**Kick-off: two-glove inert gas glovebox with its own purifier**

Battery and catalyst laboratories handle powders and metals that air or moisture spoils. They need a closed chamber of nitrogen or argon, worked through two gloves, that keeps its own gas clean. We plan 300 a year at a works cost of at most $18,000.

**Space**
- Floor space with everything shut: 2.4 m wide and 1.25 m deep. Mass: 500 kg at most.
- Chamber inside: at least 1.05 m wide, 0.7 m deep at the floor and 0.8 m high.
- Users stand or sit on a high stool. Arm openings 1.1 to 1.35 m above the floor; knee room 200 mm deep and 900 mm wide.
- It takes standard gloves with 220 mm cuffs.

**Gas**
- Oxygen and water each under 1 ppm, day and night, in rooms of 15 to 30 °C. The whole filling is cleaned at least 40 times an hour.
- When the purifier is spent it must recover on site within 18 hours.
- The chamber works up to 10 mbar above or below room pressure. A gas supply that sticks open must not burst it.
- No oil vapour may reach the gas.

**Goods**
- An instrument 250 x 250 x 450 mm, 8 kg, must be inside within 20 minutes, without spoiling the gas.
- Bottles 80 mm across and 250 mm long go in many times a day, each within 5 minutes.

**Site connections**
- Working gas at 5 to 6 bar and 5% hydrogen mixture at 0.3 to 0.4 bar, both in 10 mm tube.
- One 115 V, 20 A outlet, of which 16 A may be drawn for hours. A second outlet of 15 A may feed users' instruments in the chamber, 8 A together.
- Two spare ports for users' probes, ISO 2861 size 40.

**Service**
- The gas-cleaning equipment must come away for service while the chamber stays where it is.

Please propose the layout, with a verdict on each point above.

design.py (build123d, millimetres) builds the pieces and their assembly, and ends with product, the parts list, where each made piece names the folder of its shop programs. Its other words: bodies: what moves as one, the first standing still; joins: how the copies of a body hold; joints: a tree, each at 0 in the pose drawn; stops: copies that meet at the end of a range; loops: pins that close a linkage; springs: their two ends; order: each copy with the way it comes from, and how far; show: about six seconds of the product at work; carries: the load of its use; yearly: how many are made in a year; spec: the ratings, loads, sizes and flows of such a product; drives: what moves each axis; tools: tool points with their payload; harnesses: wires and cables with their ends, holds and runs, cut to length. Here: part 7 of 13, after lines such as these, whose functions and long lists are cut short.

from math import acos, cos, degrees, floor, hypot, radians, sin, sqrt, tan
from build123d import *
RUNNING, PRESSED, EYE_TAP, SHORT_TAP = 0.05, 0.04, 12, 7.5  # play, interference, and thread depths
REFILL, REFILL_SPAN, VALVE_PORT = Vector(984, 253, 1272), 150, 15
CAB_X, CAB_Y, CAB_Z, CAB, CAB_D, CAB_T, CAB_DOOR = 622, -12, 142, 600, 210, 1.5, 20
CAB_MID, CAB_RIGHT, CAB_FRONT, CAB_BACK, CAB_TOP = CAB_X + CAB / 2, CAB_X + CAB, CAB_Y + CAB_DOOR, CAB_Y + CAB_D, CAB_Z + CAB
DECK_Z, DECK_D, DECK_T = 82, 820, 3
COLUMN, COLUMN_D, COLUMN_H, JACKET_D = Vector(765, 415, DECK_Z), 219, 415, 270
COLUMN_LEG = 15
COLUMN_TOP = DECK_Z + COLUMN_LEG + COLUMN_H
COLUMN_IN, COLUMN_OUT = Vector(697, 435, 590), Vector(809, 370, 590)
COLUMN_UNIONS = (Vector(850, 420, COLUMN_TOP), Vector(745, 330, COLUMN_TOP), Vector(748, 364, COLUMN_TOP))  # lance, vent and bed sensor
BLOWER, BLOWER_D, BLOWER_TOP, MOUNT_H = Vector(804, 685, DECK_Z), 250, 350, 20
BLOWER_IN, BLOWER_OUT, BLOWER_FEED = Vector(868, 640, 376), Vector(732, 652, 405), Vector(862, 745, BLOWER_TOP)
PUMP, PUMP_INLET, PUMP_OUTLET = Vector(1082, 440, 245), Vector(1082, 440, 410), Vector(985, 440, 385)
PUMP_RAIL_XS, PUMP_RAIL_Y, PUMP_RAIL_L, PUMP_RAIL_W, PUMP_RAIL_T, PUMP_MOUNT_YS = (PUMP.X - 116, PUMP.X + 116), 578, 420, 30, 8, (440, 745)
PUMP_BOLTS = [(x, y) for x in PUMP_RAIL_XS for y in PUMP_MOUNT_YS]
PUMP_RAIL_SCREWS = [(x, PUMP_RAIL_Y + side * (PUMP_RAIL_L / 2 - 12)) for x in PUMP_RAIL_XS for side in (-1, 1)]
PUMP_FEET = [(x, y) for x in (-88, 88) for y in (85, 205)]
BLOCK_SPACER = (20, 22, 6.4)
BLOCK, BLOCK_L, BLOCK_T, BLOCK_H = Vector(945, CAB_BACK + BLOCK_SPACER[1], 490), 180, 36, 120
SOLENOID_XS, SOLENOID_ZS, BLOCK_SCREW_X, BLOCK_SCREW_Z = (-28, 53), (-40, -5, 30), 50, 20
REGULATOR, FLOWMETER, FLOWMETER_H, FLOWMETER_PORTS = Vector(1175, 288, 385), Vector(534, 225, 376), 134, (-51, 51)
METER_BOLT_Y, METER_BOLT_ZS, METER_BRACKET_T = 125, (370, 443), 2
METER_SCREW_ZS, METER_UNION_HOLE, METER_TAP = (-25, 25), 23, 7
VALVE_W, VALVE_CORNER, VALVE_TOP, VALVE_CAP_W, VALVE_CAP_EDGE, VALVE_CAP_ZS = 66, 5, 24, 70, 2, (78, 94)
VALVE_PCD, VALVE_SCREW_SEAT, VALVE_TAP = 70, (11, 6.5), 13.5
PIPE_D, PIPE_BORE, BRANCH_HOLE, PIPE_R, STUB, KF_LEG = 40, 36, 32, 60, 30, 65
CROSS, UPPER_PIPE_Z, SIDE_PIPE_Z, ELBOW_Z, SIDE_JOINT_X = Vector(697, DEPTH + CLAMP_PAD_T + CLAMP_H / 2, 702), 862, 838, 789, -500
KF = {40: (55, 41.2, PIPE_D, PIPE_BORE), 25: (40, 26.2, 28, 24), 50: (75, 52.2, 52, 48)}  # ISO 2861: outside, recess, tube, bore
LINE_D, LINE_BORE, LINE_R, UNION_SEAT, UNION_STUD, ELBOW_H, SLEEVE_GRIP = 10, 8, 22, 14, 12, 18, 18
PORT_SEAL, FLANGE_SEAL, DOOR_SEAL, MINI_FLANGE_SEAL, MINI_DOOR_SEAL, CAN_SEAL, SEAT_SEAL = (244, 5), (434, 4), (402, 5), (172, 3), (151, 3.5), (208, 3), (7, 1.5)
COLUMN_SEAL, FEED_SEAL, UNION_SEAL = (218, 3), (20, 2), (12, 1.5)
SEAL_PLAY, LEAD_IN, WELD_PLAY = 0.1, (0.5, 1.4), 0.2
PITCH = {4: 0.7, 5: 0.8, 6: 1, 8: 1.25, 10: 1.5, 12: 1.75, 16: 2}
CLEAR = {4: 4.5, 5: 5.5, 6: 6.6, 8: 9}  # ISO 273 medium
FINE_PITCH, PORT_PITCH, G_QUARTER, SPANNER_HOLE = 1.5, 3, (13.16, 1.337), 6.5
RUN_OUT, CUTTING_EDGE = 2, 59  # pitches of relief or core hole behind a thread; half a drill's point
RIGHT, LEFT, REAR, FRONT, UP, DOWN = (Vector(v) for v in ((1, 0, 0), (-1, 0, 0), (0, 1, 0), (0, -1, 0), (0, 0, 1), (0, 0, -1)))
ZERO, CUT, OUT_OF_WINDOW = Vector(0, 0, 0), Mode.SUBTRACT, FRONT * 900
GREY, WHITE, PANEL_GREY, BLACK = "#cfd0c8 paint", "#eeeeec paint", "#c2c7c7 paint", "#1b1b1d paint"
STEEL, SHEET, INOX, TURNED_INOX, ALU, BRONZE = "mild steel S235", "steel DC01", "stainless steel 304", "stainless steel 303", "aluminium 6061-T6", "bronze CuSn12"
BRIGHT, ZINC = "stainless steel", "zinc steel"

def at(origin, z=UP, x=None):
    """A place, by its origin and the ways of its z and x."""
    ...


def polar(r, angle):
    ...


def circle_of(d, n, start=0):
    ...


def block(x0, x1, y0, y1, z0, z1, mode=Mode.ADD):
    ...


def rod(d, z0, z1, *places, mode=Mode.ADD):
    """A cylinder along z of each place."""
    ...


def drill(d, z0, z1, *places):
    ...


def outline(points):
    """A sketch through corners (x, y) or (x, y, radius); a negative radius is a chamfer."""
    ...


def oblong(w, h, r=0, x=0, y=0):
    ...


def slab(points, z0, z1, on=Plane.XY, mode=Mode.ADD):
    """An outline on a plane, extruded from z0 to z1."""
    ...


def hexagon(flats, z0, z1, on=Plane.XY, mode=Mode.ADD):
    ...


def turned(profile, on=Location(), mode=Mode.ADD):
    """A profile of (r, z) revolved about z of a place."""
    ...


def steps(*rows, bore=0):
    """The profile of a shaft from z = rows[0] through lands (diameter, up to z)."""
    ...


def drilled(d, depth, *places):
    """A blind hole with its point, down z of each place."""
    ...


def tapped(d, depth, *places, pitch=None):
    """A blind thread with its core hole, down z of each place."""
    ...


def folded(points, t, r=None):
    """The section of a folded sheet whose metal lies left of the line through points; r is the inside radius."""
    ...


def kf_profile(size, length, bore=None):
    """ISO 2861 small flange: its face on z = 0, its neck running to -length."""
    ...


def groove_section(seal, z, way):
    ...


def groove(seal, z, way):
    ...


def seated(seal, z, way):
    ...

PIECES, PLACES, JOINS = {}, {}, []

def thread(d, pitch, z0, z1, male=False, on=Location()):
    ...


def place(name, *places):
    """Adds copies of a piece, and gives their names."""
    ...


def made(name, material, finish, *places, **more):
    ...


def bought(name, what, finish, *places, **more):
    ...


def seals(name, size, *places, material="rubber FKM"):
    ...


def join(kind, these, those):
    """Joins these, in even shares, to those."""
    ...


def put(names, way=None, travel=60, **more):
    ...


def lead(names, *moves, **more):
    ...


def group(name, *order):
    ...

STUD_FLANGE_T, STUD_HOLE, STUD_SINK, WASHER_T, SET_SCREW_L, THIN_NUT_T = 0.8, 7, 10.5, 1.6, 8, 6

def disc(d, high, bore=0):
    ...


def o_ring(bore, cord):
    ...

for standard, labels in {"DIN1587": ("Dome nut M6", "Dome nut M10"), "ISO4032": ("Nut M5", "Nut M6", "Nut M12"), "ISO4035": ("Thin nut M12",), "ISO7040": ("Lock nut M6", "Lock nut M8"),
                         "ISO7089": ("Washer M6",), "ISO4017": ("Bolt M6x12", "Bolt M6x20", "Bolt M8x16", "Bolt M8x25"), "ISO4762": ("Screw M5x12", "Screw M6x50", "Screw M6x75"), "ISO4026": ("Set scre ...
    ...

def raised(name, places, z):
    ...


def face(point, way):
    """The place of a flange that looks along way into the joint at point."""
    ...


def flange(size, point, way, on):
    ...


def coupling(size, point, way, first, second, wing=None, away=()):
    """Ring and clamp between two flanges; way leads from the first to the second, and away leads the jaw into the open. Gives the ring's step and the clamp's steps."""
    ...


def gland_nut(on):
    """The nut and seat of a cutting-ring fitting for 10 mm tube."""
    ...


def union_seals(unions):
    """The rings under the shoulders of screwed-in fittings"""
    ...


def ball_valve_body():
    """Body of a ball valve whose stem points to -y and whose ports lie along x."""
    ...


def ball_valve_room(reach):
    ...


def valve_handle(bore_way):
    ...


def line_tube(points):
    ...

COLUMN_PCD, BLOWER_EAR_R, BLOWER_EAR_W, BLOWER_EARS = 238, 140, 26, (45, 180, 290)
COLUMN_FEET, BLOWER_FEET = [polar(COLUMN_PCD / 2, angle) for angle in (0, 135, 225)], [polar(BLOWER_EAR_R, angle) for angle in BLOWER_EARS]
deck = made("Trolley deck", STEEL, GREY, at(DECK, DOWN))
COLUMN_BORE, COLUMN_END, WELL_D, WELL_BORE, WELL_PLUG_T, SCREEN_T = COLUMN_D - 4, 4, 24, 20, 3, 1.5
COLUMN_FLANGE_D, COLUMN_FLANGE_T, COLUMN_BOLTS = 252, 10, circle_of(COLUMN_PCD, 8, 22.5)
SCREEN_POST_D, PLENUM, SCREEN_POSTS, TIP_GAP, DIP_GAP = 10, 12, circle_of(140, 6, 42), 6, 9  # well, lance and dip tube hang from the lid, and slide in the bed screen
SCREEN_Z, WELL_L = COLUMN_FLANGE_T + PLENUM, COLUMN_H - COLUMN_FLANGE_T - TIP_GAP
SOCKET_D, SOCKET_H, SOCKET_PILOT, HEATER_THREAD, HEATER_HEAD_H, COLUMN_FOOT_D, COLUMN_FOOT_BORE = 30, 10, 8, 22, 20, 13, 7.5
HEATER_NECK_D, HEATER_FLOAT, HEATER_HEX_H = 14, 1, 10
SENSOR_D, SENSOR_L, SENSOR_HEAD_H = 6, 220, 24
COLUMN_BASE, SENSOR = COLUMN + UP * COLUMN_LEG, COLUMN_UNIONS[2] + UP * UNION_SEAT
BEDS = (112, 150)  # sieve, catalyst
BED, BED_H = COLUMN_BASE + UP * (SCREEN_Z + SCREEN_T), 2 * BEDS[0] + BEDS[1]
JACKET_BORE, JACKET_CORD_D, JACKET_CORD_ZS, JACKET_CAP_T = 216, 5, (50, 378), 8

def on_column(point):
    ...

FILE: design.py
def make_well_plug():
    return disc(WELL_BORE - WELD_PLAY, WELL_PLUG_T)


def make_heater_socket():
    """It sits over the well's end and in the lid's hole, so that its thread is in line with the well."""
    with BuildPart() as part:
        turned(steps(-SOCKET_PILOT, (SOCKET_D, SOCKET_H), bore=HEATER_THREAD))
        drill(WELL_D + WELD_PLAY, -SOCKET_PILOT, 0)
    return part.part


def make_regeneration_lance():
    """Leads the hydrogen mixture under the bed, so that it rises through all of it."""
    return disc(LINE_D, WELL_L, LINE_BORE)


def make_column_heater():
    """The well alone locates it. Its head is slim enough to be drawn up between the main valves, which stay on and shut."""
    with BuildPart() as part:
        turned(steps(-390, (WELL_BORE - 0.3, -SOCKET_H), (HEATER_NECK_D, HEATER_HEX_H), (20, HEATER_HEAD_H)))
    return part.part


def make_heater_bush():
    """Turns freely on the heater's neck, with play all round, and only carries its head."""
    with BuildPart() as part:
        rod(HEATER_THREAD, 1 - SOCKET_H, 0)
        hexagon(24, 0, HEATER_HEX_H)
        drill(HEATER_NECK_D + 2 * HEATER_FLOAT, -SOCKET_H, HEATER_HEX_H)
    return part.part


def make_bed_sensor():
    """Its tip lies in the middle of the catalyst, half way between two fins."""
    with BuildPart() as part:
        turned(steps(-SENSOR_L, (SENSOR_D, 0), (LINE_D, SENSOR_HEAD_H)))
    return part.part


def make_inlet_riser():
    return disc(PIPE_D, COLUMN_IN.Z - STUB - COLUMN_TOP + COLUMN_END, PIPE_BORE)


def make_dip_tube():
    return disc(PIPE_D, COLUMN_OUT.Z - STUB - COLUMN_BASE.Z - COLUMN_FLANGE_T - DIP_GAP, PIPE_BORE)


def make_column_jacket():
    inner, outer, top = JACKET_BORE / 2, JACKET_D / 2, COLUMN_LEG + COLUMN_H + JACKET_CAP_T
    waists = [(outer - drawn_in, z + dz) for z in JACKET_CORD_ZS for drawn_in, dz in ((0, -14), (JACKET_CORD_D, -2), (JACKET_CORD_D, 2), (0, 14))]
    skirt, step = COLUMN_FLANGE_D / 2 + 1, COLUMN_LEG + 2 * COLUMN_FLANGE_T + 7
    with BuildPart() as part:
        turned([(inner, step), (skirt, step), (skirt, 0), (outer, 0, 6), *waists, (outer, top, 18), (inner, top)])
    return part.part


def make_jacket_cord():
    return o_ring(JACKET_D - 2.5 * JACKET_CORD_D, JACKET_CORD_D)


def make_jacket_cap():
    with BuildPart() as part:
        rod(JACKET_BORE, 0, JACKET_CAP_T)
        drill(KF[40][0] + 2, 0, JACKET_CAP_T, *map(on_column, (COLUMN_IN, COLUMN_OUT)))
        drill(SOCKET_D + 2, 0, JACKET_CAP_T)
        drill(24, 0, JACKET_CAP_T, *map(on_column, COLUMN_UNIONS))
    return part.part


column_shell = made("Column shell", INOX, BRIGHT, Pos(COLUMN_BASE + UP * (2 * COLUMN_FLANGE_T)))
column_flange = made("Column flange", INOX, BRIGHT, Pos(COLUMN_BASE + UP * COLUMN_FLANGE_T))
column_base = made("Column base", INOX, BRIGHT, Pos(COLUMN_BASE))
column_seal = seals("Column seal", COLUMN_SEAL, Pos(COLUMN_BASE) * seated(COLUMN_SEAL, COLUMN_FLANGE_T, -1))
base_bolts = place("Bolt M6x20", *[at(COLUMN_BASE + spot, DOWN) for spot in COLUMN_BOLTS])
screen_posts = made("Screen post", INOX, BRIGHT, *[Pos(COLUMN_BASE + spot + UP * COLUMN_FLANGE_T) for spot in SCREEN_POSTS])
column_lid = made("Column lid", INOX, BRIGHT, Pos(COLUMN_BASE + UP * (COLUMN_H - COLUMN_END)))
column_feet = made("Column foot", INOX, BRIGHT, *[Pos(COLUMN + spot) for spot in COLUMN_FEET])
column_nuts = place("Rivet nut", *PLACES["Column foot"])
column_screws = raised("Screw M6x50", PLACES["Column foot"], COLUMN_LEG + 2 * COLUMN_FLANGE_T)
tube_collars = (made("Dip tube collar", INOX, BRIGHT, Pos(BED + on_column(COLUMN_OUT)))
                + bought("Lance collar", "ISO7089 M10", BRIGHT, Pos(BED + on_column(COLUMN_UNIONS[0]))))
screens = made("Bed screen", INOX, BRIGHT, Pos(COLUMN_BASE + UP * SCREEN_Z))
top_screen = made("Top screen", INOX, BRIGHT, Pos(BED + UP * BED_H))
sieves = [bought(name, "molecular sieve 13X, 3.2 mm pellets, 2.75 kg", "#cdbf9f paint", Pos(BED + UP * above), grams=2750)[0] for name, above in (("Sieve bed", 0), ("Top sieve bed", sum(BEDS)))]
catalyst = bought("Catalyst bed", "copper catalyst, 5 x 3 tablets, 4.5 kg", "#33302d paint", Pos(BED + UP * BEDS[0]), grams=4500)
heater_well, well_plug = (made(name, INOX, BRIGHT, Pos(COLUMN.X, COLUMN.Y, COLUMN_TOP - WELL_L)) for name in ("Heater well", "Well plug"))
bed_sensor = bought("Bed sensor", "resistance thermometer Pt100 to 400 C, exchangeable insert in a gas-tight tube 6 x 220, neck 10", BRIGHT, Pos(SENSOR), material=INOX, grams=45)
HEATER_NAME = "cartridge heater 115 V 700 W with thermostat, thermal fuse and floating screw bush"
heater = bought("Column heater", HEATER_NAME, BRIGHT, Pos(COLUMN.X, COLUMN.Y, COLUMN_TOP + SOCKET_H), material=INOX, grams=670)
heater += bought("Heater bush", HEATER_NAME, BRIGHT, *PLACES["Column heater"], material=INOX, grams=35, threads=[thread(HEATER_THREAD, FINE_PITCH, 0, 1 - SOCKET_H, True)])
heater_socket = made("Heater socket", INOX, BRIGHT, Pos(COLUMN.X, COLUMN.Y, COLUMN_TOP))
lance = made("Regeneration lance", INOX, BRIGHT, at(COLUMN_UNIONS[0], DOWN))
fins = made("Heater fins", "aluminium 6063-T6", "aluminium", Pos(BED))
inlet_riser = made("Inlet riser", INOX, BRIGHT, at(COLUMN_IN + DOWN * STUB, DOWN))
dip_tube = made("Dip tube", INOX, BRIGHT, at(COLUMN_OUT + DOWN * STUB, DOWN))
column_in, column_out = flange(40, COLUMN_IN, UP, inlet_riser), flange(40, COLUMN_OUT, UP, dip_tube)
column_unions = place("Weld union", *map(Pos, COLUMN_UNIONS))
jacket = bought("Column jacket", "quilted glass-fibre insulating jacket, 25 thick", "#7b7d80 fabric", Pos(COLUMN), material="felt", grams=1400)
jacket_cap = bought("Jacket cap", "quilted glass-fibre insulating cap, 8 thick", "#7b7d80 fabric", Pos(COLUMN.X, COLUMN.Y, COLUMN_TOP), material="felt", grams=60)
jacket_cords = bought("Jacket cord", "glass-fibre lacing cord 5 mm", "#b4b6b8 fabric", *[Pos(COLUMN + UP * z) for z in JACKET_CORD_ZS], material="fabric", grams=20)
join("tie", jacket_cords, jacket)
join("rests", jacket_cap, column_lid)
join("weld", column_flange + column_lid + top_screen, column_shell)
join("weld", column_feet + screen_posts, column_base)
join("weld", well_plug + heater_socket, heater_well)
join("crimp", column_unions[2:], bed_sensor)  # a cutting ring
join("rests", screens * len(screen_posts), screen_posts)
join("weld", heater_socket + lance + inlet_riser + dip_tube + column_unions, column_lid)
join("rests", fins + tube_collars, screens)
join("rests", jacket + sieves[:1] + catalyst + sieves[1:], deck + screens + sieves[:1] + catalyst)


def fitted(size, point, way, first, names, wing=None, travel=20, second=None, away=()):
    """The steps that clamp a piece or group on a small flange."""
    ring, clamp = coupling(size, point, way, first, second or names[:1], wing, away)
    return [ring, put(names, way, travel), *clamp]


COLUMN_ORDER = [
    group("column base", put(column_base), put(column_feet, DOWN), put(screen_posts, UP)), group("heater well", put(heater_well), put(well_plug, DOWN), put(heater_socket, UP)),
    group("column", put(column_shell), put(column_flange, DOWN), put(top_screen, UP), put(column_lid, UP), put(["@heater well"], UP, 420), put(inlet_riser + dip_tube + lance, UP, 460),
          put(column_in + column_out + column_unions, UP), put(jacket_cap, UP, 100), put(bed_sensor, UP, 240),
          *[put(layer, DOWN, 420) for layer in (fins, sieves[1:], catalyst, sieves[:1], tube_collars, screens)], put(column_seal, DOWN), put(["@column base"], DOWN), put(base_bolts, DOWN)),
    put(column_nuts, UP), put(["@column"], UP), put(column_screws, UP), put(jacket, UP, 540), put(jacket_cords, in_place="tied")]

# ---------------------------------------------------------------- blower (inside
CAN_BASE, CAN_BASE_T, CAN_LID_T, CAN_BORE = BLOWER + UP * MOUNT_H, 12, 4, BLOWER_D - 4
CAN_FLOOR = CAN_BASE + UP * CAN_BASE_T
CAN_BOLTS, MOTOR_BOLTS = circle_of(231, 6), circle_of(130, 4, 45)
MOTOR_L, IMPELLER_Z, IMPELLER_D, BAFFLE_Z = 130, 140, 112, 174
IMPELLER_HUB, IMPELLER_BORE, BLADES, BLADE_Z, BLADE_H = 26, 11, 9, 18, 14.5
CAN_RING_T, CAN_RING_BORE, CAN_TAP, BAFFLE_T, MOTOR_FLANGE_T, SHAFT_FLAT, IMPELLER_SCREW_Z = 14.5, 200, 8.5, 2, 6, 4.5, 7
FEED_SOCKET_D, FEED_SOCKET_T, FEED_SPIGOT, FEED_FLANGE, FEED_FLANGE_T, FEED_SCREWS, FEED_TAP, MOUNT_STUD_L = 50, 12, 20, 36, 2, circle_of(38, 4, 45), 6, 23
FEED_PLUG, MOTOR_SOCKET = at((26, 0, 36), RIGHT), Vector(-12, -62, 20)
# The gas that passes the impeller's rim runs down the motor's fins inside the sleeve, and back to the intake by the baffle's bleed hole.
# The hole sets that stream to 11 m3/h, which holds the case 27 K over the gas at 50 W of loss
MOTOR_D, MOTOR_FINS, MOTOR_FIN_H, MOTOR_FIN_T, SLEEVE_D, SLEEVE_BORE, SLEEVE_Z, BLEED_D, BLEED_SPOT = 100, 36, 10, 2, 129, 125, 36, 10, (0, 105)
VOLUTE_H, VOLUTE_WALL, VOLUTE_FLOOR_T, VOLUTE_EYE, TONGUE_R, VOLUTE_GROWTH, VOLUTE_END = 15, 5, 2, 118, 60, 16, 312
VOLUTE_OUT = Vector(BLOWER_OUT.X - BLOWER.X, BLOWER_OUT.Y - BLOWER.Y)


def on_blower(point):
    return point.X - BLOWER.X, point.Y - BLOWER.Y


def make_blower_mount():
    with BuildPart() as part:
        turned(steps(-MOUNT_STUD_L, (8, 0), (25, MOUNT_H), (8, MOUNT_H + MOUNT_STUD_L)))
    return part.part


def blower_plate():
    """A disc with an ear for each rubber mount."""
    with BuildPart() as part:
        rod(BLOWER_D, 0, CAN_BASE_T)
        rod(BLOWER_EAR_W, 0, CAN_BASE_T, *BLOWER_FEET)
        for angle in BLOWER_EARS:
            slab(oblong(BLOWER_EAR_R, BLOWER_EAR_W, 0, BLOWER_EAR_R / 2), 0, CAN_BASE_T, Rot(0, 0, angle))
    return part.part


def make_blower_base():
    with BuildPart() as part:
        add(blower_plate())
        groove(CAN_SEAL, CAN_BASE_T, -1)
        drill(CLEAR[6], 0, CAN_BASE_T, *CAN_BOLTS)
        drill(CLEAR[8], 0, CAN_BASE_T, *BLOWER_FEET)
        tapped(5, SHORT_TAP, *[Pos(x, y, CAN_BASE_T) for x, y in MOTOR_BOLTS])
    return part.part


def make_blower_seal():
    return o_ring(*CAN_SEAL)


def make_blower_ring():
    """Welded gas-tight into the shell. Its threads are blind, so that no bolt passes the seal by."""
    with BuildPart() as part:
        turned(steps(0, (CAN_BORE - WELD_PLAY, CAN_RING_T), bore=CAN_RING_BORE))
        tapped(6, CAN_TAP, *[at(spot, DOWN) for spot in CAN_BOLTS])
    return part.part


def make_blower_shell():
    return disc(BLOWER_D, BLOWER_TOP - CAN_LID_T - CAN_FLOOR.Z, CAN_BORE)

def make_blower_lid():
    with BuildPart() as part:
        rod(BLOWER_D + 4, 0, CAN_LID_T)
        drill(PIPE_D + WELD_PLAY, 0, CAN_LID_T, on_blower(BLOWER_IN), on_blower(BLOWER_OUT))
        drill(FEED_SOCKET_D + WELD_PLAY, 0, CAN_LID_T, on_blower(BLOWER_FEED))
    return part.part


def make_blower_baffle():
    with BuildPart() as part:
        turned(steps(0, (CAN_BORE - WELD_PLAY, BAFFLE_T), bore=48))
        drill(PIPE_D + WELD_PLAY, 0, BAFFLE_T, on_blower(BLOWER_OUT))
        drill(10, 0, BAFFLE_T, on_blower(BLOWER_FEED))
        drill(BLEED_D, 0, BAFFLE_T, BLEED_SPOT)
    return part.part


def volute_outline(wall, tongue, wrap):
    """A spiral that begins at the angle tongue, widens the way the impeller turns, and ends so far round the outlet, which lies on x."""
    spiral = [polar(TONGUE_R + wall + VOLUTE_GROWTH * angle / VOLUTE_END, angle) for angle in (tongue, *range(VOLUTE_END - 250, VOLUTE_END + 1, 50))]
    mouth = [Vector(VOLUTE_OUT.length, 0) + polar(PIPE_BORE / 2 + wall, angle) for angle in (-45, 30, wrap)]
    with BuildSketch() as sketch:
        with BuildLine():
            for points in (spiral[:3], spiral[2:5], spiral[4:], mouth):
                ThreePointArc(*points)
            Line(spiral[-1], mouth[0])
            Line(mouth[-1], spiral[0])
        make_face()
    return sketch.sketch


def volute_plate(t):
    extrude(volute_outline(VOLUTE_WALL, 40, 70), t, dir=UP)


def make_blower_volute():
    """Lies under the baffle, gathers the gas from the blades and slows it into the outlet."""
    with BuildPart() as part:
        volute_plate(VOLUTE_H)
        extrude(volute_outline(0, 11, 140), VOLUTE_H, dir=UP, mode=CUT)
    return part.part


def make_volute_floor():
    with BuildPart() as part:
        volute_plate(VOLUTE_FLOOR_T)
        drill(VOLUTE_EYE, 0, VOLUTE_FLOOR_T)
    return part.part


def make_cooling_sleeve():
    return disc(SLEEVE_D, BAFFLE_Z - VOLUTE_H - VOLUTE_FLOOR_T - SLEEVE_Z, SLEEVE_BORE)


def make_baffle_grommet():
    with BuildPart() as part:
        turned(steps(-2, (14, 0), (10, BAFFLE_T), (14, BAFFLE_T + 2), bore=6))
    return part.part


def make_blower_outlet():
    return disc(PIPE_D, BLOWER_OUT.Z - STUB - CAN_FLOOR.Z - BAFFLE_Z, PIPE_BORE)


def make_feedthrough_socket():
    with BuildPart() as part:
        turned(steps(-FEED_SOCKET_T, (FEED_SOCKET_D, 0), bore=FEED_SPIGOT + 2 * SEAL_PLAY))
        groove(FEED_SEAL, 0, -1)
        tapped(4, FEED_TAP, *map(Pos, FEED_SCREWS))
    return part.part


def make_feedthrough_seal():
    return o_ring(*FEED_SEAL)


def make_blower_feedthrough():
    """A square-flanged socket, with its coupling ring and angled plug."""
    with BuildPart() as part:
        turned([*steps(-FEED_SOCKET_T, (FEED_SPIGOT, 0), (24, 9), (29, 22))[:-1], (11, 22), (11, 46, 9), (0, 46)])
        slab(oblong(FEED_FLANGE, FEED_FLANGE, 4), 0, FEED_FLANGE_T)
        turned(steps(-FEED_PLUG.position.X, (15, -9), (18, 0)), FEED_PLUG)
        drill(2, 9, 22, *circle_of(30, 18))
        drill(CLEAR[4], 0, FEED_FLANGE_T, *FEED_SCREWS)
    return part.part


def make_blower_motor():
    with BuildPart() as part:
        turned(steps(0, (146, MOTOR_FLANGE_T), (MOTOR_D, MOTOR_L)))
        with Locations((0, 0, (SLEEVE_Z + MOTOR_L) / 2)), PolarLocations(MOTOR_D / 2, MOTOR_FINS):
            Box(2 * MOTOR_FIN_H, MOTOR_FIN_T, MOTOR_L - SLEEVE_Z)
        slab(oblong(-2 * MOTOR_SOCKET.X, 26, 2, 0, MOTOR_SOCKET.Y + 4), MOTOR_FLANGE_T, SLEEVE_Z - 6)  # its socket lies under the sleeve
        drill(CLEAR[5], 0, MOTOR_FLANGE_T, *MOTOR_BOLTS)
        drill(14.1, 10, MOTOR_L)
        drill(61, 25, 105)
    return part.part


def make_blower_shaft():
    with BuildPart() as part:
        turned(steps(10.1, (14, 26), (60, 104), (14, IMPELLER_Z), (IMPELLER_BORE - 0.02, IMPELLER_Z + BLADE_Z)))
        block(SHAFT_FLAT, 6, -6, 6, IMPELLER_Z + 2, IMPELLER_Z + BLADE_Z, CUT)
    return part.part


def make_impeller():
    """Backward-curved blades: at 15000 rpm the tips run at 88 m/s and give about 45 mbar in the volute, which drives 60 m3/h round the loop, and the motor's cooling gas, with 180 W."""
    with BuildPart() as part:
        turned(steps(0, (IMPELLER_HUB, BLADE_Z - 4), (IMPELLER_D, BLADE_Z), bore=IMPELLER_BORE))
        with BuildSketch(Plane.XY.offset(BLADE_Z)), PolarLocations(0, BLADES):
            SlotArc(Edge.make_three_point_arc(polar(25, 0), polar(40, -28), polar(IMPELLER_D / 2 - 2, -48)), 2.5)
        extrude(amount=BLADE_H)
        drill(5, 0, IMPELLER_HUB, at((0, 0, IMPELLER_SCREW_Z), RIGHT))
    return part.part


mounts = bought("Blower mount", "rubber mount 25 x 20, studs M8 x 23", "black rubber", *[Pos(BLOWER + spot) for spot in BLOWER_FEET], material="rubber NR", grams=25,
                threads=[thread(8, PITCH[8], 0, -MOUNT_STUD_L, True), thread(8, PITCH[8], MOUNT_H, MOUNT_H + MOUNT_STUD_L, True)])
mount_nuts = place("Lock nut M8", *[at(BLOWER + spot + DOWN * DECK_T, DOWN) for spot in BLOWER_FEET])
ear_nuts = place("Lock nut M8", *[Pos(CAN_FLOOR + spot) for spot in BLOWER_FEET])
blower_base = made("Blower base", INOX, BRIGHT, Pos(CAN_BASE))
blower_seal = seals("Blower seal", CAN_SEAL, Pos(CAN_BASE) * seated(CAN_SEAL, CAN_BASE_T, -1))
blower_ring, blower_shell = made("Blower ring", INOX, BRIGHT, Pos(CAN_FLOOR)), made("Blower shell", INOX, BRIGHT, Pos(CAN_FLOOR))
can_bolts = place("Bolt M6x20", *[at(CAN_BASE + spot, DOWN) for spot in CAN_BOLTS])
blower_lid = made("Blower lid", INOX, BRIGHT, Pos(BLOWER.X, BLOWER.Y, BLOWER_TOP - CAN_LID_T))
baffle = made("Blower baffle", INOX, BRIGHT, Pos(CAN_FLOOR + UP * BAFFLE_Z))
volute, volute_floor = (made(name, INOX, BRIGHT, at(CAN_FLOOR + UP * (BAFFLE_Z - under), UP, VOLUTE_OUT)) for name, under in (("Blower volute", VOLUTE_H), ("Volute floor", VOLUTE_H + VOLUTE_FLOOR_T)))
cooling_sleeve = made("Cooling sleeve", INOX, BRIGHT, Pos(CAN_FLOOR + UP * SLEEVE_Z))
baffle_grommet = bought("Baffle grommet", "open grommet for a 10 mm hole", "black rubber", Pos(CAN_FLOOR + (*on_blower(BLOWER_FEED), BAFFLE_Z)), material="rubber FKM")
blower_outlet = made("Blower outlet", INOX, BRIGHT, at(BLOWER_OUT + DOWN * STUB, DOWN))
blower_in, blower_out = flange(40, BLOWER_IN, UP, blower_lid), flange(40, BLOWER_OUT, UP, blower_outlet)
feed_socket = made("Feedthrough socket", INOX, BRIGHT, Pos(BLOWER_FEED))
feed_seal = seals("Feedthrough seal", FEED_SEAL, Pos(BLOWER_FEED) * seated(FEED_SEAL, 0, -1))
blower_feed = bought("Blower feedthrough", "gas-tight flange connector with potted lead and angled plug, 4 poles", "#6b6650 paint", Pos(BLOWER_FEED), material=ALU)
feed_screws = place("Screw M4x6", *[Pos(BLOWER_FEED + spot + UP * FEED_FLANGE_T) for spot in FEED_SCREWS])
MOTOR_NAME = "high-speed induction motor 250 W, 15000 rpm, finned, with a thermal cut-out in its star point"
blower_motor = bought("Blower motor", MOTOR_NAME, "aluminium", Pos(CAN_FLOOR), material=ALU, grams=3400)
blower_shaft = bought("Blower shaft", MOTOR_NAME, "steel", Pos(CAN_FLOOR), material="steel C45", grams=1500)
motor_screws = place("Screw M5x12", *[Pos(CAN_FLOOR + spot + UP * MOTOR_FLANGE_T) for spot in MOTOR_BOLTS])  # these and the impeller's screw are set with thread lock
impeller = made("Impeller", ALU, "aluminium", Pos(CAN_FLOOR + UP * IMPELLER_Z))
impeller_screw = place("Set screw M5x8", at(CAN_FLOOR + (SHAFT_FLAT + SET_SCREW_L, 0, IMPELLER_Z + IMPELLER_SCREW_Z), RIGHT))
join("weld", blower_ring + blower_lid + baffle, blower_shell)
join("weld", blower_outlet + feed_socket, blower_lid)
join("weld", volute + volute_floor + cooling_sleeve, baffle + volute + volute_floor)
BLOWER_ORDER = [
    group("volute", put(baffle), put(volute, DOWN), put(volute_floor, DOWN), put(cooling_sleeve, DOWN)),
    group("blower can", put(blower_shell), put(["@volute"], UP, 200), put(blower_ring, DOWN), put(blower_lid, UP), put(blower_outlet, UP, 80), put(blower_in + blower_out + feed_socket, UP),
          put(baffle_grommet, DOWN, 200), put(feed_seal, UP), put(blower_feed, UP), put(feed_screws, UP)),
    group("blower", put(blower_base), put(blower_motor + blower_shaft + blower_seal, UP), put(motor_screws + impeller, UP), put(impeller_screw, RIGHT, 20),
          put(["@blower can"], UP, 200), put(can_bolts, DOWN)),
    put(["@blower"], UP), put(ear_nuts, UP)]


# ---------------------------------------------------------------- scroll pump
PUMP_AXIS, PUMP_PLATE_T, PUMP_PAD_H, PUMP_FOOT_T, PUMP_STUD_L = at(ZERO, REAR), 5, 15, 10, 23
PUMP_PLATE = Vector(PUMP.X, PUMP.Y, DECK_Z + PUMP_RAIL_T + PUMP_PAD_H)
PUMP_FOOT_Z = PUMP_PLATE.Z + PUMP_PLATE_T - PUMP.Z
PUMP_SCREWS = ([at((x, -44, z), FRONT) for x, z in circle_of(246, 6)] + [at((x, 72, z), REAR) for x, z in circle_of(236, 8, 22.5)]
               + [at((122, y, z), RIGHT) for y, z in ((192, -33), (298, -33), (298, 33))])


def make_pump_head():
    with BuildPart() as part:
        turned([(0, -88), (78, -88, 12), (100, -44), (134, -44, 4), (134, -30), (128, -30), (128, -22), (134, -22, 3), (134, 30, 8), (100, 30), (100, 58), (0, 58)], PUMP_AXIS)
        with Locations(PUMP_AXIS * Pos(0, 0, -60)), PolarLocations(94, 18, 10):
            Box(26, 5, 36)
        with Locations(PUMP_AXIS * Pos(0, 0, 44)), PolarLocations(110, 24):
            Box(28, 5, 28)
        with Locations(PUMP_AXIS * Pos(0, 0, -24)), PolarLocations(133, 4, 45):
            Box(14, 34, 32)
        for port in (PUMP_INLET, PUMP_OUTLET):
            turned(kf_profile(25, 70), face(port - PUMP, UP))
            drill(KF[25][3], -75, 0, face(port - PUMP, UP))
        slab(oblong(56, 50, 4), 125, 142)
        drill(KF[25][3], 90, 142)
        drill(230, -15, 15, PUMP_AXIS)
        drill(24.2, 15, 58, PUMP_AXIS)
    return part.part


def make_pump_motor():
    top = PUMP_FOOT_Z + PUMP_FOOT_T
    with BuildPart() as part:
        turned([(0, 58), (128, 58, 3), (128, 72, 3), (108, 72), (106, 104), (72, 135), (72, 150), (78, 150), (78, 325, 10), (0, 325)], PUMP_AXIS)
        with Locations(PUMP_AXIS * Pos(0, 0, 232)), PolarLocations(82, 36):
            Box(13, 5, 160)
        with Locations(PUMP_AXIS * Pos(0, 0, 122)), PolarLocations(84, 20):
            Box(30, 5, 44)
        slab(oblong(125, 85, 10, 245, 0), 70, 122, Plane.YZ)  # terminal box
        for side in (-1, 1):
            slab(oblong(48, 156, 4, side * 96, 145), PUMP_FOOT_Z, top)
            loft([Pos(0, 0, top) * outline(oblong(12, 148, 0, side * 112, 145)), Pos(0, 0, -30) * outline(oblong(14, 26, 0, side * 92, 88))])
        drill(CLEAR[8], PUMP_FOOT_Z, top, *PUMP_FEET)
        drill(24.1, 58, 310, PUMP_AXIS)
        drill(81, 165, 280, PUMP_AXIS)
    return part.part


def make_pump_screw():
    with BuildPart() as part:
        rod(10, 0, 6)
        hexagon(5, 2, 6, mode=CUT)
    return part.part


def make_pump_plate():
    with BuildPart() as part:
        slab(oblong(270, 345, 6, 0, (PUMP_BOLTS[0][1] + PUMP_BOLTS[1][1]) / 2 - PUMP.Y), 0, PUMP_PLATE_T)
        drill(CLEAR[8], 0, PUMP_PLATE_T, *[(x - PUMP.X, y - PUMP.Y) for x, y in PUMP_BOLTS], *PUMP_FEET)
    return part.part


def make_pump_rail():
    with BuildPart() as part:
        slab(oblong(PUMP_RAIL_W, PUMP_RAIL_L), 0, PUMP_RAIL_T)
        drill(CLEAR[6], 0, PUMP_RAIL_T, *[(0, y - PUMP_RAIL_Y) for x, y in PUMP_RAIL_SCREWS[:2]])
        drill(CLEAR[8], 0, PUMP_RAIL_T, *[(0, y - PUMP_RAIL_Y) for y in PUMP_MOUNT_YS])
    return part.part


def make_pump_rotor():
    with BuildPart() as part:
        turned(steps(10, (24, 166), (80, 279), (24, 309.9)), PUMP_AXIS)
        rod(200, -6, 10, at((0, 0, 5), REAR))  # orbiting scroll
    return part.part


def make_pump_mount():
    with BuildPart() as part:
        turned(steps(-PUMP_STUD_L, (8, 0), (30, PUMP_PAD_H), (8, PUMP_PAD_H + PUMP_STUD_L)))
    return part.part


PUMP_NAME = "dry scroll vacuum pump 15 m3/h with motor 115 V 400 W, 1730 rpm"
pump = (bought("Pump head", PUMP_NAME, "#34353a paint", Pos(PUMP), material="aluminium A356", grams=8000)
        + bought("Pump motor", PUMP_NAME, "#59616d paint", Pos(PUMP), material="aluminium A356", grams=13000)
        + bought("Pump rotor", PUMP_NAME, "steel", Pos(PUMP), material="steel C45", grams=4000)
        + bought("Pump screw", PUMP_NAME, ZINC, *[Pos(PUMP) * where for where in PUMP_SCREWS], material=STEEL))
pump_plate = made("Pump plate", INOX, BRIGHT, Pos(PUMP_PLATE))
pump_bolts = place("Bolt M8x25", *[Pos(PUMP + (x, y, PUMP_FOOT_Z + PUMP_FOOT_T)) for x, y in PUMP_FEET])
pump_mounts = bought("Pump mount", "rubber mount 30 x 15, studs M8 x 23", "black rubber", *[Pos(x, y, DECK_Z + PUMP_RAIL_T) for x, y in PUMP_BOLTS], material="rubber NR", grams=35,
                     threads=[thread(8, PITCH[8], 0, -PUMP_STUD_L, True), thread(8, PITCH[8], PUMP_PAD_H, PUMP_PAD_H + PUMP_STUD_L, True)])
pump_foot_nuts = place("Lock nut M8", *[at(PUMP_PLATE + spot, DOWN) for spot in PUMP_FEET])
pump_nuts = place("Lock nut M8", *[Pos(x, y, PUMP_PLATE.Z + PUMP_PLATE_T) for x, y in PUMP_BOLTS])
deck_nuts = [copy for d, spots in ((6, PUMP_RAIL_SCREWS), (8, PUMP_BOLTS)) for copy in place(f"Lock nut M{d}", *[at((x, y, DECK_Z - DECK_T), DOWN) for x, y in spots])]
pump_rails = made("Pump rail", ALU, "aluminium", *[Pos(x, PUMP_RAIL_Y, DECK_Z) for x in PUMP_RAIL_XS])
pump_rail_screws = place("Bolt M6x20", *[Pos(x, y, DECK_Z + PUMP_RAIL_T) for x, y in PUMP_RAIL_SCREWS])
PUMP_ORDER = [put(pump_rails, UP), put(pump_rail_screws + pump_mounts, UP), put(deck_nuts, DOWN, 20),
              group("pump", put(pump_plate), put(pump, UP), lead(pump_bolts, UP * 26, REAR * 300), put(pump_foot_nuts, DOWN, 20)), put(["@pump"], UP),
              lead(pump_nuts[:2], UP * 19, LEFT * 30, UP * 300), lead(pump_nuts[2:], UP * 19, RIGHT * 80)]

# ---------------------------------------------------------------- valve block
# Each valve bridges two drillings. From the bottom up:
#   left column: column to exhaust, column to vacuum, box to column
#   right column: working gas to box, box to vacuum, regeneration gas to lance
# The user's lines come to the regulator (working gas, 6 bar) and to the flowmeter's lower union (regeneration gas, 0.3 to 0.4 bar), so the meter sees dry gas only
# The water of a regeneration runs down the column's gallery to its lowest seat, and out of the block's underside
# Each union stands 31 or more from the cabinet and from its neighbours, which leaves a spanner room
SHALLOW, DEEP, SEAT_X, GALLERY_D, SEAT_D, UNION_TAP, PLUG_TAP, SOLENOID_L = 21, 9, 12, 8, 4.5, (12, 14.5), (10, 9.5), 46
PLUG_PITCH, PLUG_L, FINE_L = 1, 8, 60
ORIFICE_D = 2  # holds the box's fill to 210 l/min at 6 bar, which the purge valve passes at 18 mbar
SOLENOIDS = [at((x, BLOCK_T, z), REAR) for x in SOLENOID_XS for z in SOLENOID_ZS]
SOLENOID_SCREWS = [Pos(side * 20, side * 12) for side in (-1, 1)]
OUTER_X, VENT_X, LANCE_X, REGEN_X = SEAT_XS = [x + side * SEAT_X for x in SOLENOID_XS for side in (-1, 1)]
BOX_X, METER_X, PILOT_X, (LOW_ROW, MIDDLE_ROW, TOP_ROW) = -75, (VENT_X + LANCE_X) / 2, 74, SOLENOID_ZS
DEEP_SEATS = [(OUTER_X, TOP_ROW), (LANCE_X, LOW_ROW), (OUTER_X, MIDDLE_ROW), (REGEN_X, MIDDLE_ROW), (REGEN_X, TOP_ROW)]


def gallery(way, x, level, z):
    """The mouth and the reach of a drilling that comes from one side to x, z."""
    end = Vector(x, level, z)
    reach = (BLOCK_L if way.X else BLOCK_H) / 2 - end.dot(way)
    return at(end + way * reach, way), reach


def gallery_size(mouth):
    """The upright drillings are a size smaller, so that they break cleanly into the level ones."""
    return GALLERY_D - round(abs(Plane(mouth).z_dir.Z))


TOP_PORTS = [gallery(UP, LANCE_X, SHALLOW, TOP_ROW), gallery(UP, VENT_X, SHALLOW, LOW_ROW), gallery(UP, BOX_X, DEEP, LOW_ROW), gallery(UP, METER_X, DEEP, TOP_ROW)]
END_PORTS = [gallery(RIGHT, OUTER_X, DEEP, MIDDLE_ROW), gallery(RIGHT, REGEN_X, SHALLOW, LOW_ROW)]  # vacuum, working gas
EXHAUST_PORT = gallery(DOWN, OUTER_X, SHALLOW, LOW_ROW)
PLUGGED = [gallery(LEFT, LANCE_X, DEEP, LOW_ROW), gallery(LEFT, OUTER_X, DEEP, TOP_ROW), gallery(DOWN, LANCE_X, SHALLOW, MIDDLE_ROW), gallery(RIGHT, METER_X, DEEP, TOP_ROW)]
PILOT_PORT, RELIEF_PORT = gallery(UP, PILOT_X, SHALLOW, LOW_ROW), gallery(LEFT, VENT_X, SHALLOW, (MIDDLE_ROW + TOP_ROW) / 2)
BLOCK_TOPS, BLOCK_ENDS = ([BLOCK + (where * Pos(0, 0, UNION_SEAT)).position for where, _ in ports] for ports in (TOP_PORTS, END_PORTS))
LINE_Z, FILL_Z, NIPPLE_L = 600, 625, 44
LANCE_LINE, VENT_LINE = ([top, (top.X, top.Y, LINE_Z), (union.X, union.Y, LINE_Z), union + UP * UNION_SEAT] for top, union in zip(BLOCK_TOPS, COLUMN_UNIONS[:2]))
# The box is filled and drawn down through the circulation pipe, behind the column's outlet valve
INLET_VALVE, OUTLET_VALVE = COLUMN_IN + UP * KF_LEG, COLUMN_OUT + UP * KF_LEG
NIPPLE = OUTLET_VALVE + REAR * (KF_LEG + NIPPLE_L / 2)
FILL_BEND, FILL_VALVE, FILL_CORNER = (Vector(BLOCK_TOPS[2].X, y, FILL_Z) for y in (BLOCK_TOPS[2].Y, 318, NIPPLE.Y))
NIPPLE_WAY = (FILL_CORNER - NIPPLE).normalized()
FILL_LINES = [[BLOCK_TOPS[2], FILL_BEND, FILL_VALVE + FRONT * (VALVE_PORT + UNION_SEAT)],
              [FILL_VALVE + REAR * (VALVE_PORT + UNION_SEAT), FILL_CORNER, NIPPLE + NIPPLE_WAY * (PIPE_D / 2 + UNION_SEAT)]]
HOSE_END = Vector(835, 258, CAB_TOP)
METER_RISER = HOSE_END + RIGHT * 66
METER_LINE = [BLOCK_TOPS[3], BLOCK_TOPS[3] + UP * 50, METER_RISER + DOWN * 70, METER_RISER, HOSE_END]
REGULATOR_R = REGULATOR.Y - BLOCK_ENDS[1].Y - ELBOW_H
BOWL_D, REGULATOR_NECKS = 38, ((-30, -22), (37, 45))  # bowl and bonnet are screwed in
REGULATOR_PORTS = [at(FRONT * REGULATOR_R, FRONT, UP), at(REAR * REGULATOR_R, REAR, DOWN)]
GAS_LINE = [BLOCK_ENDS[1], (REGULATOR.X, BLOCK_ENDS[1].Y, BLOCK_ENDS[1].Z), (REGULATOR.X, BLOCK_ENDS[1].Y, REGULATOR.Z + UNION_SEAT)]
METER_PORTS, METER_SCREWS = ([at((0, 0, z), REAR) for z in zs] for zs in (FLOWMETER_PORTS, METER_SCREW_ZS))
METER_OUT, NOZZLE_L = FLOWMETER + (0, UNION_SEAT, FLOWMETER_PORTS[1]), 30


def make_valve_block():
    with BuildPart() as part:
        block(-BLOCK_L / 2, BLOCK_L / 2, 0, BLOCK_T, -BLOCK_H / 2, BLOCK_H / 2)
        for ports, tap, pitch in (([*TOP_PORTS, *END_PORTS, EXHAUST_PORT], UNION_TAP, FINE_PITCH), ([*PLUGGED, PILOT_PORT, RELIEF_PORT], PLUG_TAP, PLUG_PITCH)):
            for where, reach in ports:
                drill(tap[0], -tap[1], 0, where)
                drilled(tap[0] - pitch, max(tap[1] + RUN_OUT * pitch, reach - FINE_L), where)  # a long gallery begins at the thread's core size
                drilled(gallery_size(where), reach + GALLERY_D / 2, where)
        for x, z in [(x, z) for x in SEAT_XS for z in SOLENOID_ZS]:
            drilled(ORIFICE_D if (x, z) == (REGEN_X, LOW_ROW) else SEAT_D, BLOCK_T - (DEEP if (x, z) in DEEP_SEATS else SHALLOW), at((x, BLOCK_T, z), REAR))
        tapped(4, SHORT_TAP, *[valve * screw for valve in SOLENOIDS for screw in SOLENOID_SCREWS])
        tapped(6, 12, *[at((x, 0, BLOCK_SCREW_Z), FRONT) for x in (-BLOCK_SCREW_X, BLOCK_SCREW_X)])
    return part.part


def make_block_spacer():
    return disc(*BLOCK_SPACER)


def make_gallery_plug():
    with BuildPart() as part:
        turned(steps(-PLUG_L, (PLUG_TAP[0], 0), (14, 3)))
        hexagon(5, -2, 3, mode=CUT)
    return part.part


def make_column_relief_valve():
    """Opens the shut-in column well before its pressure lifts the main valves, which takes 1.5 bar"""
    with BuildPart() as part:
        turned(steps(-PLUG_L, (PLUG_TAP[0], 0), (15, 30)))
        hexagon(17, 0, 8)
        drill(6, -PLUG_L, 10)
        drill(5, -8, 8, at((0, 0, 20), RIGHT))
    return part.part


def make_seat_ring():
    return o_ring(*SEAT_SEAL)


PILOT_OUTLETS = [at((0, 8, 14 + 13 * k), REAR) for k in range(3)]


def make_pilot_tee():
    with BuildPart() as part:
        turned(steps(-PLUG_L, (PLUG_TAP[0], 0), (14, 48)))
        rod(11, -6, 8, *PILOT_OUTLETS)
        drill(5, -PLUG_L, 44)
        drill(3, -8, 8, *PILOT_OUTLETS)
    return part.part


def make_solenoid_valve():
    with BuildPart() as part:
        slab(oblong(48, 34, 3), 0, 10)
        slab(oblong(31, 33, 2), 10, SOLENOID_L)
        slab(oblong(46, 14, 2), 20, SOLENOID_L - 2)  # connector
        drill(CLEAR[4], 0, 10, *SOLENOID_SCREWS)
        for x in (-SEAT_X, SEAT_X):
            drill(SEAT_D, 0, 7, (x, 0))
            turned(groove_section(SEAT_SEAL, 0, 1), Pos(x, 0, 0), CUT)
    return part.part


def make_regulator():
    with BuildPart() as part:
        turned([(0, -30), (27, -30, 3), (27, 45, 6), (0, 45)])
        rod(20, -8, 0, *REGULATOR_PORTS)
        drill(UNION_TAP[0], -UNION_TAP[1], 0, *REGULATOR_PORTS)
        drill(LINE_BORE, -REGULATOR_R, 0, *REGULATOR_PORTS)
        drill(20, -30, 10)
        for ends in REGULATOR_NECKS:
            drill(BOWL_D, *ends)
    return part.part


def make_regulator_knob():
    with BuildPart() as part:
        turned([(0, 45), (21, 45), (21, 55, 2), (15, 55), (15, 81, 4), (0, 81)])
        rod(BOWL_D, *REGULATOR_NECKS[1])
        drill(5, 60, 81, *circle_of(32, 10))
    return part.part


def make_regulator_bowl():
    with BuildPart() as part:
        turned([(0, -80), (BOWL_D / 2, -80, 8), (BOWL_D / 2, -22), (16, -22), (16, -77, 6), (0, -77)])
    return part.part


def make_meter_bracket():
    """In the frame of the flowmeter's back."""
    wall, high = CAB_X - FLOWMETER.X, METER_BOLT_ZS[1] + 12 - FLOWMETER.Z
    with BuildPart() as part:
        slab(folded([(wall, METER_BOLT_Y - 15 - FLOWMETER.Y), (wall, METER_BRACKET_T), (-18, METER_BRACKET_T)], METER_BRACKET_T), -FLOWMETER_H / 2, high)
        drill(METER_UNION_HOLE, 0, METER_BRACKET_T, *METER_PORTS)
        drill(CLEAR[5], 0, METER_BRACKET_T, *METER_SCREWS)
        drill(CLEAR[6], 0, METER_BRACKET_T, *[at((wall, METER_BOLT_Y - FLOWMETER.Y, z - FLOWMETER.Z), LEFT) for z in METER_BOLT_ZS])
    return part.part


METER_GLASS = Pos(0, -17, -40)


def make_flowmeter():
    with BuildPart() as part:
        slab(oblong(32, 28, 2, 0, -14), -FLOWMETER_H / 2, FLOWMETER_H / 2)
        block(-10, 10, -28, -8, -40, 40, CUT)
        drill(UNION_TAP[0], -UNION_TAP[1], 0, *METER_PORTS)
        drill(LINE_BORE, -21, 0, *METER_PORTS)
        drill(5, -METER_TAP, 0, *METER_SCREWS)
        drill(6, *FLOWMETER_PORTS, (0, METER_GLASS.position.Y))
    return part.part


def make_flowmeter_glass():
    with BuildPart() as part:
        turned(steps(0, (15, 80), bore=8))
        for z in range(10, 80, 10):
            turned(oblong(0.6, 0.6, 0, 7.5, z), mode=CUT)
    return part.part


def make_flowmeter_knob():
    with BuildPart() as part:
        turned([(0, 0), (4, 0), (4, 8), (8, 8), (8, 20, 1.5), (0, 20)])
    return part.part


def make_fill_valve():
    with BuildPart() as part:
        ball_valve_body()
        for way in (LEFT, RIGHT):
            gland_nut(at(way * VALVE_PORT, way))
        ball_valve_room(30)
    return part.part


def make_fill_valve_handle():
    return valve_handle(RIGHT)


def make_fill_nipple():
    """KF40 at both ends."""
    with BuildPart() as part:
        for way in (UP, DOWN):
            turned(kf_profile(40, NIPPLE_L / 2), face(way * (NIPPLE_L / 2), way))
        drill(LINE_BORE, 0, PIPE_D, at(ZERO, RIGHT))
    return part.part


def make_regeneration_line():
    return line_tube(LANCE_LINE)


def make_block_fill_line():
    return line_tube(FILL_LINES[0])


def make_column_vent_line():
    return line_tube(VENT_LINE)


def make_box_fill_line():
    return line_tube(FILL_LINES[1])


def make_working_gas_line():
    return line_tube(GAS_LINE)


def make_meter_line():
    return line_tube(METER_LINE)


def make_exhaust_nozzle():
    """A screwed hose tail, with the sleeve that is crimped over the hose."""
    with BuildPart() as part:
        turned(steps(-UNION_STUD, (UNION_TAP[0], 0), (14, 8), (17, NOZZLE_L), bore=LINE_BORE - 1))
        hexagon(19, 0, 6)
        groove(UNION_SEAL, 0, 1)
        drill(LINE_BORE - 1, 0, 6)
    return part.part


valve_block = made("Valve block", ALU, "aluminium", Pos(BLOCK))
BLOCK_SPOTS = [at(BLOCK + (x, 0, BLOCK_SCREW_Z), FRONT) for x in (-BLOCK_SCREW_X, BLOCK_SCREW_X)]
block_spacers = bought("Block spacer", "spacer sleeve 6.4 x 20 x 22", "aluminium", *BLOCK_SPOTS, material=ALU)
block_screws = raised("Screw M6x35", BLOCK_SPOTS, BLOCK_SPACER[1] + CAB_T)
solenoids = bought("Solenoid valve", "flange solenoid valve 2/2, normally shut, 24 V 5 W", "black plastic", *[Pos(BLOCK) * where for where in SOLENOIDS], material="PA6-GF30", grams=190)

seat_rings = seals("Seat ring", SEAT_SEAL, *[where * Pos(x, 0, 0) * seated(SEAT_SEAL, 0, 1) for where in PLACES["Solenoid valve"] for x in (-SEAT_X, SEAT_X)])
solenoid_screws = place("Screw M4x16", *[where * screw * Pos(0, 0, 10) for where in PLACES["Solenoid valve"] for screw in SOLENOID_SCREWS])
top_unions, end_unions = (place("Male union", *[Pos(BLOCK) * where for where, _ in ports]) for ports in (TOP_PORTS, END_PORTS))
exhaust_nozzle = bought("Exhaust nozzle", "hose tail M12 x 1.5 with crimp sleeve, for hose 9 x 3", BRIGHT, Pos(BLOCK) * EXHAUST_PORT[0], material=INOX, threads=PIECES["Male union"]["threads"])
PLUG_THREAD = [thread(PLUG_TAP[0], PLUG_PITCH, 0, -PLUG_L, True)]
gallery_plugs = bought("Gallery plug", "screw plug DIN 908 M10 x 1 with bonded seal", BRIGHT, *[Pos(BLOCK) * where for where, _ in PLUGGED], material=INOX, threads=PLUG_THREAD)
column_relief = bought("Column relief valve", "relief valve 0.5 bar, FKM seat, tight under vacuum, M10 x 1 with bonded seal", BRIGHT, Pos(BLOCK) * RELIEF_PORT[0], material=INOX, threads=PLUG_THREAD)
pilot_tee = bought("Pilot tee", "push-in triple banjo M10 x 1, 4 mm tube", "nickel", Pos(BLOCK) * PILOT_PORT[0], material="brass CW617N", threads=PLUG_THREAD)
lance_line, vent_line, block_fill, meter_line, gas_line, box_fill = BLOCK_LINES = [
    made(name, INOX, BRIGHT, Pos(points[0])) for name, points in (("Regeneration line", LANCE_LINE), ("Column vent line", VENT_LINE), ("Block fill line", FILL_LINES[0]),
                                                                  ("Meter line", METER_LINE), ("Working gas line", GAS_LINE), ("Box fill line", FILL_LINES[1]))]
nipple, nipple_union = made("Fill nipple", INOX, BRIGHT, at(NIPPLE, REAR, NIPPLE_WAY)), place("Weld union", at(NIPPLE + NIPPLE_WAY * (PIPE_D / 2), NIPPLE_WAY))
hose_sleeve = bought("Hose sleeve", "crimp sleeve for 10 mm tube", BRIGHT, at(HOSE_END + LEFT * SLEEVE_GRIP, RIGHT), material=INOX)
FILL_VALVE_NAME, REGULATOR_NAME, METER_NAME = "ball valve DN8, 10 mm tube", "filter regulator 0.5 to 8 bar", "float flowmeter 3 to 30 l/min with needle and check valve"
fill_valve = (bought("Fill valve", FILL_VALVE_NAME, BRIGHT, at(FILL_VALVE, UP, REAR), material=INOX)
              + bought("Fill valve handle", FILL_VALVE_NAME, "#0f2f26 plastic", at(FILL_VALVE, UP, REAR), material="PA6"))
regulator = (bought("Regulator", REGULATOR_NAME, "#c4201c paint", Pos(REGULATOR), material=ALU, grams=260,
                    threads=[thread(UNION_TAP[0], FINE_PITCH, 0, -UNION_TAP[1], on=port) for port in REGULATOR_PORTS] + [thread(BOWL_D, FINE_PITCH, *ends) for ends in REGULATOR_NECKS])
             + bought("Regulator knob", REGULATOR_NAME, "black plastic", Pos(REGULATOR), material="PA6", grams=20, threads=[thread(BOWL_D, FINE_PITCH, *REGULATOR_NECKS[1], True)])
             + bought("Regulator bowl", REGULATOR_NAME, "#c9c9cc plastic", Pos(REGULATOR), material="PC", threads=[thread(BOWL_D, FINE_PITCH, *REGULATOR_NECKS[0], True)]))
regulator_elbows = place("Male elbow", *[Pos(REGULATOR) * port for port in REGULATOR_PORTS])
meter_bracket = made("Meter bracket", SHEET, BLACK, Pos(FLOWMETER))
flowmeter = (bought("Flowmeter", METER_NAME, "black plastic", Pos(FLOWMETER), material="PA6-GF30", threads=[thread(UNION_TAP[0], FINE_PITCH, 0, -UNION_TAP[1], on=port) for port in METER_PORTS]
                    + [thread(5, PITCH[5], 0, -METER_TAP, on=screw) for screw in METER_SCREWS])
             + bought("Flowmeter glass", METER_NAME, "clear", Pos(FLOWMETER) * METER_GLASS, material="glass")
             + bought("Flowmeter knob", METER_NAME, BRIGHT, at(FLOWMETER + (0, -28, FLOWMETER_PORTS[0]), FRONT), material=INOX))
meter_unions = place("Male union", *[Pos(FLOWMETER) * port for port in METER_PORTS])
meter_screws = raised("Screw M5x8", [Pos(FLOWMETER) * screw for screw in METER_SCREWS], METER_BRACKET_T)
top_seals, end_seals, elbow_seals, meter_seals, nozzle_seal = map(union_seals, (top_unions, end_unions, regulator_elbows, meter_unions, exhaust_nozzle))
meter_bolts = place("Bolt M6x20", *[at((CAB_X - METER_BRACKET_T, METER_BOLT_Y, z), LEFT) for z in METER_BOLT_ZS])
meter_nuts = place("Nut M6", *[at((CAB_X + CAB_T, METER_BOLT_Y, z), RIGHT) for z in METER_BOLT_ZS])
join("crimp", top_unions + end_unions[1:2] + fill_valve[:1], sum(BLOCK_LINES, []))  # cutting rings
join("crimp", column_unions[:2] + fill_valve[:1] + hose_sleeve + regulator_elbows[:1] + nipple_union, sum(BLOCK_LINES, []))
join("weld", nipple_union, nipple)
BLOCK_ORDER = [group("valve block", put(valve_block), *[put(names, REAR) for names in (seat_rings, solenoids, solenoid_screws)], put(top_seals, UP), put(top_unions + pilot_tee, UP),
                     put(end_seals, RIGHT), put(end_unions + gallery_plugs[3:], RIGHT), put(gallery_plugs[:2] + column_relief, LEFT), put(nozzle_seal, DOWN), put(gallery_plugs[2:3] + exhaust_nozzle, DOWN)),
               put(block_spacers, REAR), put(["@valve block"], REAR), put(block_screws, FRONT, 200),
               group("flowmeter", put(meter_bracket), put(flowmeter, FRONT), put(meter_screws + meter_seals, REAR), put(meter_unions, REAR)), put(["@flowmeter"], FRONT, 250),
               put(meter_bolts, LEFT), lead(meter_nuts, RIGHT * 40, FRONT * 200)]
LINE_ORDER = [put(lance_line + vent_line, UP), put(meter_line, UP), put(hose_sleeve, LEFT),
              group("regulator", put(regulator), *[put(names[k:k + 1], way) for k, way in enumerate((FRONT, REAR)) for names in (elbow_seals, regulator_elbows)], put(gas_line, UP)), put(["@regulator"], RIGHT)]

# ---------------------------------------------------------------- main valves (inside
# Working gas under the piston lifts it with 510 N at 5 bar, after friction, against the spring's 330 N; the spring shuts the valve with 190 N when gas or current fail
BRANCH_VALVE = CROSS + DOWN * (2 * KF_LEG)
PILOT_NETS = ("Inlet valve", "Outlet valve", "Branch valve")
VALVE_SECTION, VALVE_SCREWS = oblong(VALVE_W, VALVE_W, -VALVE_CORNER), circle_of(VALVE_PCD, 4, 45)
VALVE_PORT_WAYS = (DOWN, RIGHT)
